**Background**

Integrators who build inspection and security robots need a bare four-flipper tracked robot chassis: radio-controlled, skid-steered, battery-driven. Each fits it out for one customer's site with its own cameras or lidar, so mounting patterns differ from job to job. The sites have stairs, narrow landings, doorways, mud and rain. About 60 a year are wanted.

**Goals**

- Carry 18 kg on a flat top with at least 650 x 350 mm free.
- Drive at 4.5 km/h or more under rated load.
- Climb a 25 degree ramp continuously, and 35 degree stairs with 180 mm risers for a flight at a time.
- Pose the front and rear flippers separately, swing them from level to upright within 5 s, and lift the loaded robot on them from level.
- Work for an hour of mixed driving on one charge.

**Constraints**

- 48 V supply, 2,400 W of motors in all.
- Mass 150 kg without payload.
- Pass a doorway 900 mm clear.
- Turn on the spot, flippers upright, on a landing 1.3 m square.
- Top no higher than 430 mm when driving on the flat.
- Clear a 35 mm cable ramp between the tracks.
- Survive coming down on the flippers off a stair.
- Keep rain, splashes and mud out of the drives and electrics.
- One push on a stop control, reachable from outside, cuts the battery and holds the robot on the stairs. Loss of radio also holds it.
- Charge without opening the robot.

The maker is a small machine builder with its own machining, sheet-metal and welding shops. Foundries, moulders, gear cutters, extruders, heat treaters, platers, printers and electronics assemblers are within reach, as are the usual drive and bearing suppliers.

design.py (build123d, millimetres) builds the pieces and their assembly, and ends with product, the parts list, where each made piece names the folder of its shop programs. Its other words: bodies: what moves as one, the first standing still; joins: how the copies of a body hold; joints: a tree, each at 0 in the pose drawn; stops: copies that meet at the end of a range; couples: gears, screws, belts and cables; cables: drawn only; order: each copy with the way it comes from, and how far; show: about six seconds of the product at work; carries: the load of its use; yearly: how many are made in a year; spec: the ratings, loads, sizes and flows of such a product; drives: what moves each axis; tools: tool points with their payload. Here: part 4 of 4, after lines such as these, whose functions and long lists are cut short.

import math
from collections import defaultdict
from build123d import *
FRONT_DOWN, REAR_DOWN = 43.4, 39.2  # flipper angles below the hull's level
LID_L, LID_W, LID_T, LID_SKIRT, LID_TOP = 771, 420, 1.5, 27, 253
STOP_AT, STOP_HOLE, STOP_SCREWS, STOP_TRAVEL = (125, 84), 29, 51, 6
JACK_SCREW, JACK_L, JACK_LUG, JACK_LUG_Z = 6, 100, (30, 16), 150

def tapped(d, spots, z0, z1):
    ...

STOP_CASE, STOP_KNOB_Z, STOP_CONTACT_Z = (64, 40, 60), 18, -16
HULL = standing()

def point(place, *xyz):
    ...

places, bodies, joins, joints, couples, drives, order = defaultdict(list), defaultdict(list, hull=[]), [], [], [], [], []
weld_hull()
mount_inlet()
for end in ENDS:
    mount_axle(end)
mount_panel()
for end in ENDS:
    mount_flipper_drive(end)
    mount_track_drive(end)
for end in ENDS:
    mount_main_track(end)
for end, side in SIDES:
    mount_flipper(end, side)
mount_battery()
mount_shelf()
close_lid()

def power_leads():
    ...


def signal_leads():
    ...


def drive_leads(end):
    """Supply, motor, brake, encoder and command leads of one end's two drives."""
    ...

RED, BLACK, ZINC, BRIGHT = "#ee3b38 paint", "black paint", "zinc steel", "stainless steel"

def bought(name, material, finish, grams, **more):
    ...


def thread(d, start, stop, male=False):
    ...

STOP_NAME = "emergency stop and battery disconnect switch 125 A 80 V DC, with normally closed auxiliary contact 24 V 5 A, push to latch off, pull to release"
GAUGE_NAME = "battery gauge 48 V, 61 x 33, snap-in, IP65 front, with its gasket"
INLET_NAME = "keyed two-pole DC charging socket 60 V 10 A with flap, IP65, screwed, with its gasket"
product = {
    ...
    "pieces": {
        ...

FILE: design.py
        "Circlip": bought("shaft circlip DIN 471 45 x 1.75, groove 42.5 x 1.85", "spring steel", "blackened spring steel", 7.2, flexible=True),
        "Bore circlip": bought("bore circlip DIN 472 80 x 2.5, groove 83.5 x 2.65", "spring steel", "blackened spring steel", 24.4, flexible=True),
        "Long key": bought("parallel key DIN6885 A 8 x 7 x 80, steel C45", "steel C45", "bright steel", 34),
        "Key": bought("parallel key DIN6885 A 8 x 7 x 50, steel C45", "steel C45", "bright steel", 21),
        "Short key": bought("parallel key DIN6885 A 8 x 7 x 25, steel C45", "steel C45", "bright steel", 10),
        "Battery": bought("lithium battery pack 48 V 30 Ah, with protection board, thermistor, touch-proof main socket and a fused, reverse-blocking charge port",
                          "LiFePO4 cells in a steel case", "#2456a6 paint", 14000),
        "Battery plug": bought("keyed two-pole battery plug 120 A 80 V DC, touch-proof", "PC V0", "grey plastic", 70),
        "Main fuse": bought("fuse 80 A 80 V DC in a covered holder", "PA6-GF30 V0", "black plastic", 90),
        "Control fuse": bought("fuse 5 A 80 V DC in a covered holder", "PA6-GF30 V0", "black plastic", 20),
        "Contactor": bought("DC contactor 100 A 80 V, coil 24 V 8 W, with precharge resistor", "PBT-GF30 V0", "black plastic", 300),
        "Fuse block": bought("distribution block 100 A 80 V with negative bus, fuses 3 x 40 A, 2 x 15 A and 1 A", "PA6-GF30 V0", "dark grey plastic", 260),
        "Converter": bought("DC-DC converter 48 V to 24 V, 100 W, with input fuse", "aluminium", "aluminium", 160),
        "Track driver": bought("brushless motor driver 48 V, 25 A rated, 50 A peak, with enable input, ready and speed outputs", "aluminium", "black anodised aluminium", 550),
        "Flipper driver": bought("brushless motor driver 48 V, 12 A rated, 25 A peak, with enable input, ready and speed outputs", "aluminium", "black anodised aluminium", 280),
        "Braking chopper": bought("braking chopper for 48 V, on at 58 V, with its resistor, 2 ohm, 100 W steady, 1700 W for 10 s, and thermal contact", "aluminium", "black anodised aluminium", 600),
        "Receiver": bought("radio receiver 2.4 GHz, 8 channels, PPM, 5 V", "ABS", "dark grey plastic", 25),
        "Aerial": bought("self-adhesive puck aerial 2.4 GHz for metal walls, 40 x 5, IP67", "ASA", "black plastic", 15),
        "Stop switch body": bought(STOP_NAME, "bakelite", "black plastic", 380, threads=tapped(4, [(side * STOP_SCREWS / 2, 0) for side in (-1, 1)], 0, -12)),
        "Stop switch plunger": bought(STOP_NAME, "steel", "blackened steel", 35, threads=[thread(8, (0, 0, STOP_KNOB_Z - 6), (0, 0, STOP_KNOB_Z + 6), True)]),
        "Stop switch knob": bought("mushroom knob 58, M8, of the disconnect switch", "ABS", "#ee3b38 plastic", 40, threads=[thread(8, (0, 0, STOP_KNOB_Z - 6), (0, 0, STOP_KNOB_Z + 9))]),
        "Stop switch seal": {"bought": "ORING 32x2"},
        "Battery gauge": bought(GAUGE_NAME, "ABS", "black plastic", 22),
        "Gauge gasket": bought(GAUGE_NAME, "rubber EPDM", "black rubber", 0.5),
        "Charging inlet": bought(INLET_NAME, "PA6 V0", "black plastic", 15),
        "Inlet gasket": bought(INLET_NAME, "rubber EPDM", "black rubber", 0.8),
        "Grommet": bought("push-fit rubber grommet with a tapered lip, hole 35, bore 28, 2 mm panel", "rubber", "black rubber", 4.5, flexible=True),
        "Access plug": bought("blind rubber grommet, hole 16, 3 mm panel, EPDM", "rubber", "#ee3b38 rubber", 1, flexible=True),
        "Drain valve": bought("push-fit duckbill drain valve, hole 8, 2 mm panel, silicone", "silicone", "black rubber", 0.3, flexible=True),
        "Blanking plug": bought("tapered rubber plug 5.5 to 6.2, 3 long, EPDM", "rubber", "black rubber", 0.1),
        "Cable clip": bought("self-adhesive cable clip for 6 mm cable, base 20 x 20", "PA6", "black plastic", 0.9),
        "Shim": bought("shim ring 15 x 21 x 1, steel, DIN 988", "steel strip, cold rolled", "steel", 1.3),
        "Wide washer": bought("washer BS 4320 form C M6, 6.4 x 14 x 1.6", "stainless steel 304", BRIGHT, 1.5),
        "Spring washer": bought("spring washer DIN 127 B M6, 11.8 x 1.6", "stainless spring steel 301", BRIGHT, 0.9),
        "End washer": bought("shaft end washer 8.4 x 32 x 4, steel", "steel C45", "blackened steel", 23),
        "Rivet nut": bought("blind rivet nut M6, flat head, sheet 0.5-3, steel", ZINC, ZINC, 4.3, threads=[thread(6, (0, 0, -7.5), (0, 0, -14))]),
        "Closed rivet nut": bought("watertight closed-end rivet nut M6, flat head, sheet 0.5-3, steel", ZINC, ZINC, 6, threads=[thread(6, (0, 0, -7.5), (0, 0, -20.5))]),
        "Shaft washer": bought("hardened washer EN 14399-6 M12, 13 x 24 x 3", "alloy steel 42CrMo4", BRIGHT, 7.5),
        "Roller washer": bought("large or penny washer M8, 30 x 1.5, zinc steel", ZINC, BRIGHT, 7.7),
        "Housing screw": {"bought": "ISO4762 M6x20", "finish": "blackened steel"},
        "Carrier screw": {"bought": "ISO4762 M8x100", "finish": "blackened steel"},
        "Jack screw": bought("socket cap screw DIN 912 M6 x 100, threaded to the head, 8.8", "steel", ZINC, 21, threads=[thread(JACK_SCREW, (0, 0, 0), (0, 0, -JACK_L), True)]),
        "Lid screw": {"bought": "ISO4762 M6x25", "finish": BRIGHT},
        "Roller screw": {"bought": "ISO4762 M8x16", "finish": "blackened steel"},
        "Track motor screw": {"bought": "ISO4762 M5x20", "finish": ZINC},
        "Flipper motor screw": {"bought": "ISO4762 M4x16", "finish": ZINC},
        "Screw M3x12": {"bought": "ISO4762 M3x12", "finish": ZINC},
        "Screw M3x40": {"bought": "ISO4762 M3x40", "finish": ZINC},
        "Screw M4x10": {"bought": "ISO4762 M4x10", "finish": ZINC},
        "Screw M4x50": {"bought": "ISO4762 M4x50", "finish": ZINC},
        "Screw M5x10": {"bought": "ISO4762 M5x10", "finish": BRIGHT},
        "Screw M5x16": {"bought": "ISO4762 M5x16", "finish": ZINC},
        "Screw M6x16": {"bought": "ISO4762 M6x16", "finish": BRIGHT},
        "Screw M6x20": {"bought": "ISO4762 M6x20", "finish": BRIGHT},
        "Screw M8x16": {"bought": "ISO4762 M8x16", "finish": ZINC},
        "Screw M8x20": {"bought": "ISO4762 M8x20", "finish": ZINC},
        "Screw M8x45": {"bought": "ISO4762 M8x45", "finish": ZINC},
        "Screw M3x6": {"bought": "ISO7045 M3x6", "finish": ZINC},
        "Screw M4x8": {"bought": "ISO7045 M4x8", "finish": ZINC},
        "Inlet screw": {"bought": "ISO10642 M3x10", "finish": ZINC},
        "Set screw M4": {"bought": "ISO4026 M4x16", "finish": ZINC},
        "Set screw M6": {"bought": "ISO4026 M6x10", "finish": ZINC},
        "Bolt M6x20": {"bought": "ISO4017 M6x20", "finish": BRIGHT},
        "Tip bolt": {"bought": "ISO4017 M8x25", "finish": "blackened steel"},
        "Nut M3": {"bought": "ISO4032 M3", "finish": ZINC},
        "Thin nut M12": {"bought": "ISO4035 M12", "finish": BRIGHT},
        "Washer M8": {"bought": "ISO7089 M8", "finish": BRIGHT},
        "Clinch nut M4": {"bought": "CLINCH M4", "finish": ZINC},
        "Clinch nut M5": {"bought": "CLINCH M5", "finish": ZINC},
        "Standoff": {"bought": "STANDOFF M3x10", "finish": ZINC},
    },
    "bodies": dict(bodies),
    "joins": joins,
    "joints": joints,
    "couples": couples,
    "drives": drives,
    "stops": [{"joint": "stop button", "at": at, "between": ["Stop switch plunger-1", "Stop switch body-1"]} for at in (0, STOP_TRAVEL)],
    "tools": [{"on": "Lid-1", "at": point(HULL, 0, 0, LID_TOP), "payload_kg": 18}],
    "carries": [{"on": ["Lid-1"], "newtons": 177}],
    # 48 V, 80 A: battery > its plug > main fuse > stop switch > contactor > fuse block > four drivers; 10 mm2, back by the block's negative bus.
    #   Track motors: track drivers, 40 A fuses, 4 mm2 supply and phases, Hall cable. Flipper motors: flipper drivers, 15 A fuses, 2.5 mm2, Hall cable.
    #   The chopper, on the third 40 A fuse, burns what the motors send back when the pack is full or cut off; its thermal contact goes to the board.
    #   The gauge hangs on the block's 1 A fuse. The inlet charges the pack through its own protected port, 8 A at most.
    # 24 V, 4 A: converter, fed behind the stop switch through the 5 A control fuse > the board's supply plug.
    #   Coil rail, 2.8 A: 24 V > the stop switch's auxiliary contact > track brakes, 0.83 A each, flipper brakes, 0.38 A each, and contactor, 0.35 A, each on its own output.
    # 5 V, 0.5 A: regulator on the board, for receiver and encoders. Each driver takes PWM, direction and enable, and gives back ready and speed.
    # The stop switch breaks the battery's current, and its auxiliary contact the coil rail: the contactor drops and all four brakes close, even while
    # the motors keep the bus alive. The board also closes them when a driver is not ready, the chopper is hot or the radio is lost.
    "cables": power_leads() + signal_leads() + drive_leads("front") + drive_leads("rear"),
    "order": order,
    "show": [
        {"move": {"left track": 360, "right track": 360}, "seconds": 1.2},
        {"move": {"front flippers": -FRONT_DOWN, "rear flippers": REAR_DOWN}, "seconds": 1},
        {"move": {"front flippers": -120, "rear flippers": 120, "left track": 720, "right track": 720}, "seconds": 1.4},
        {"move": {"left track": 1080, "right track": 360}, "seconds": 1},
        {"move": {"front flippers": 0, "rear flippers": 0}, "seconds": 1.6},
    ],
    "spec": {"size": [None, 855, None], "grams": 150000, "volts": 48, "watts": 2400},
}
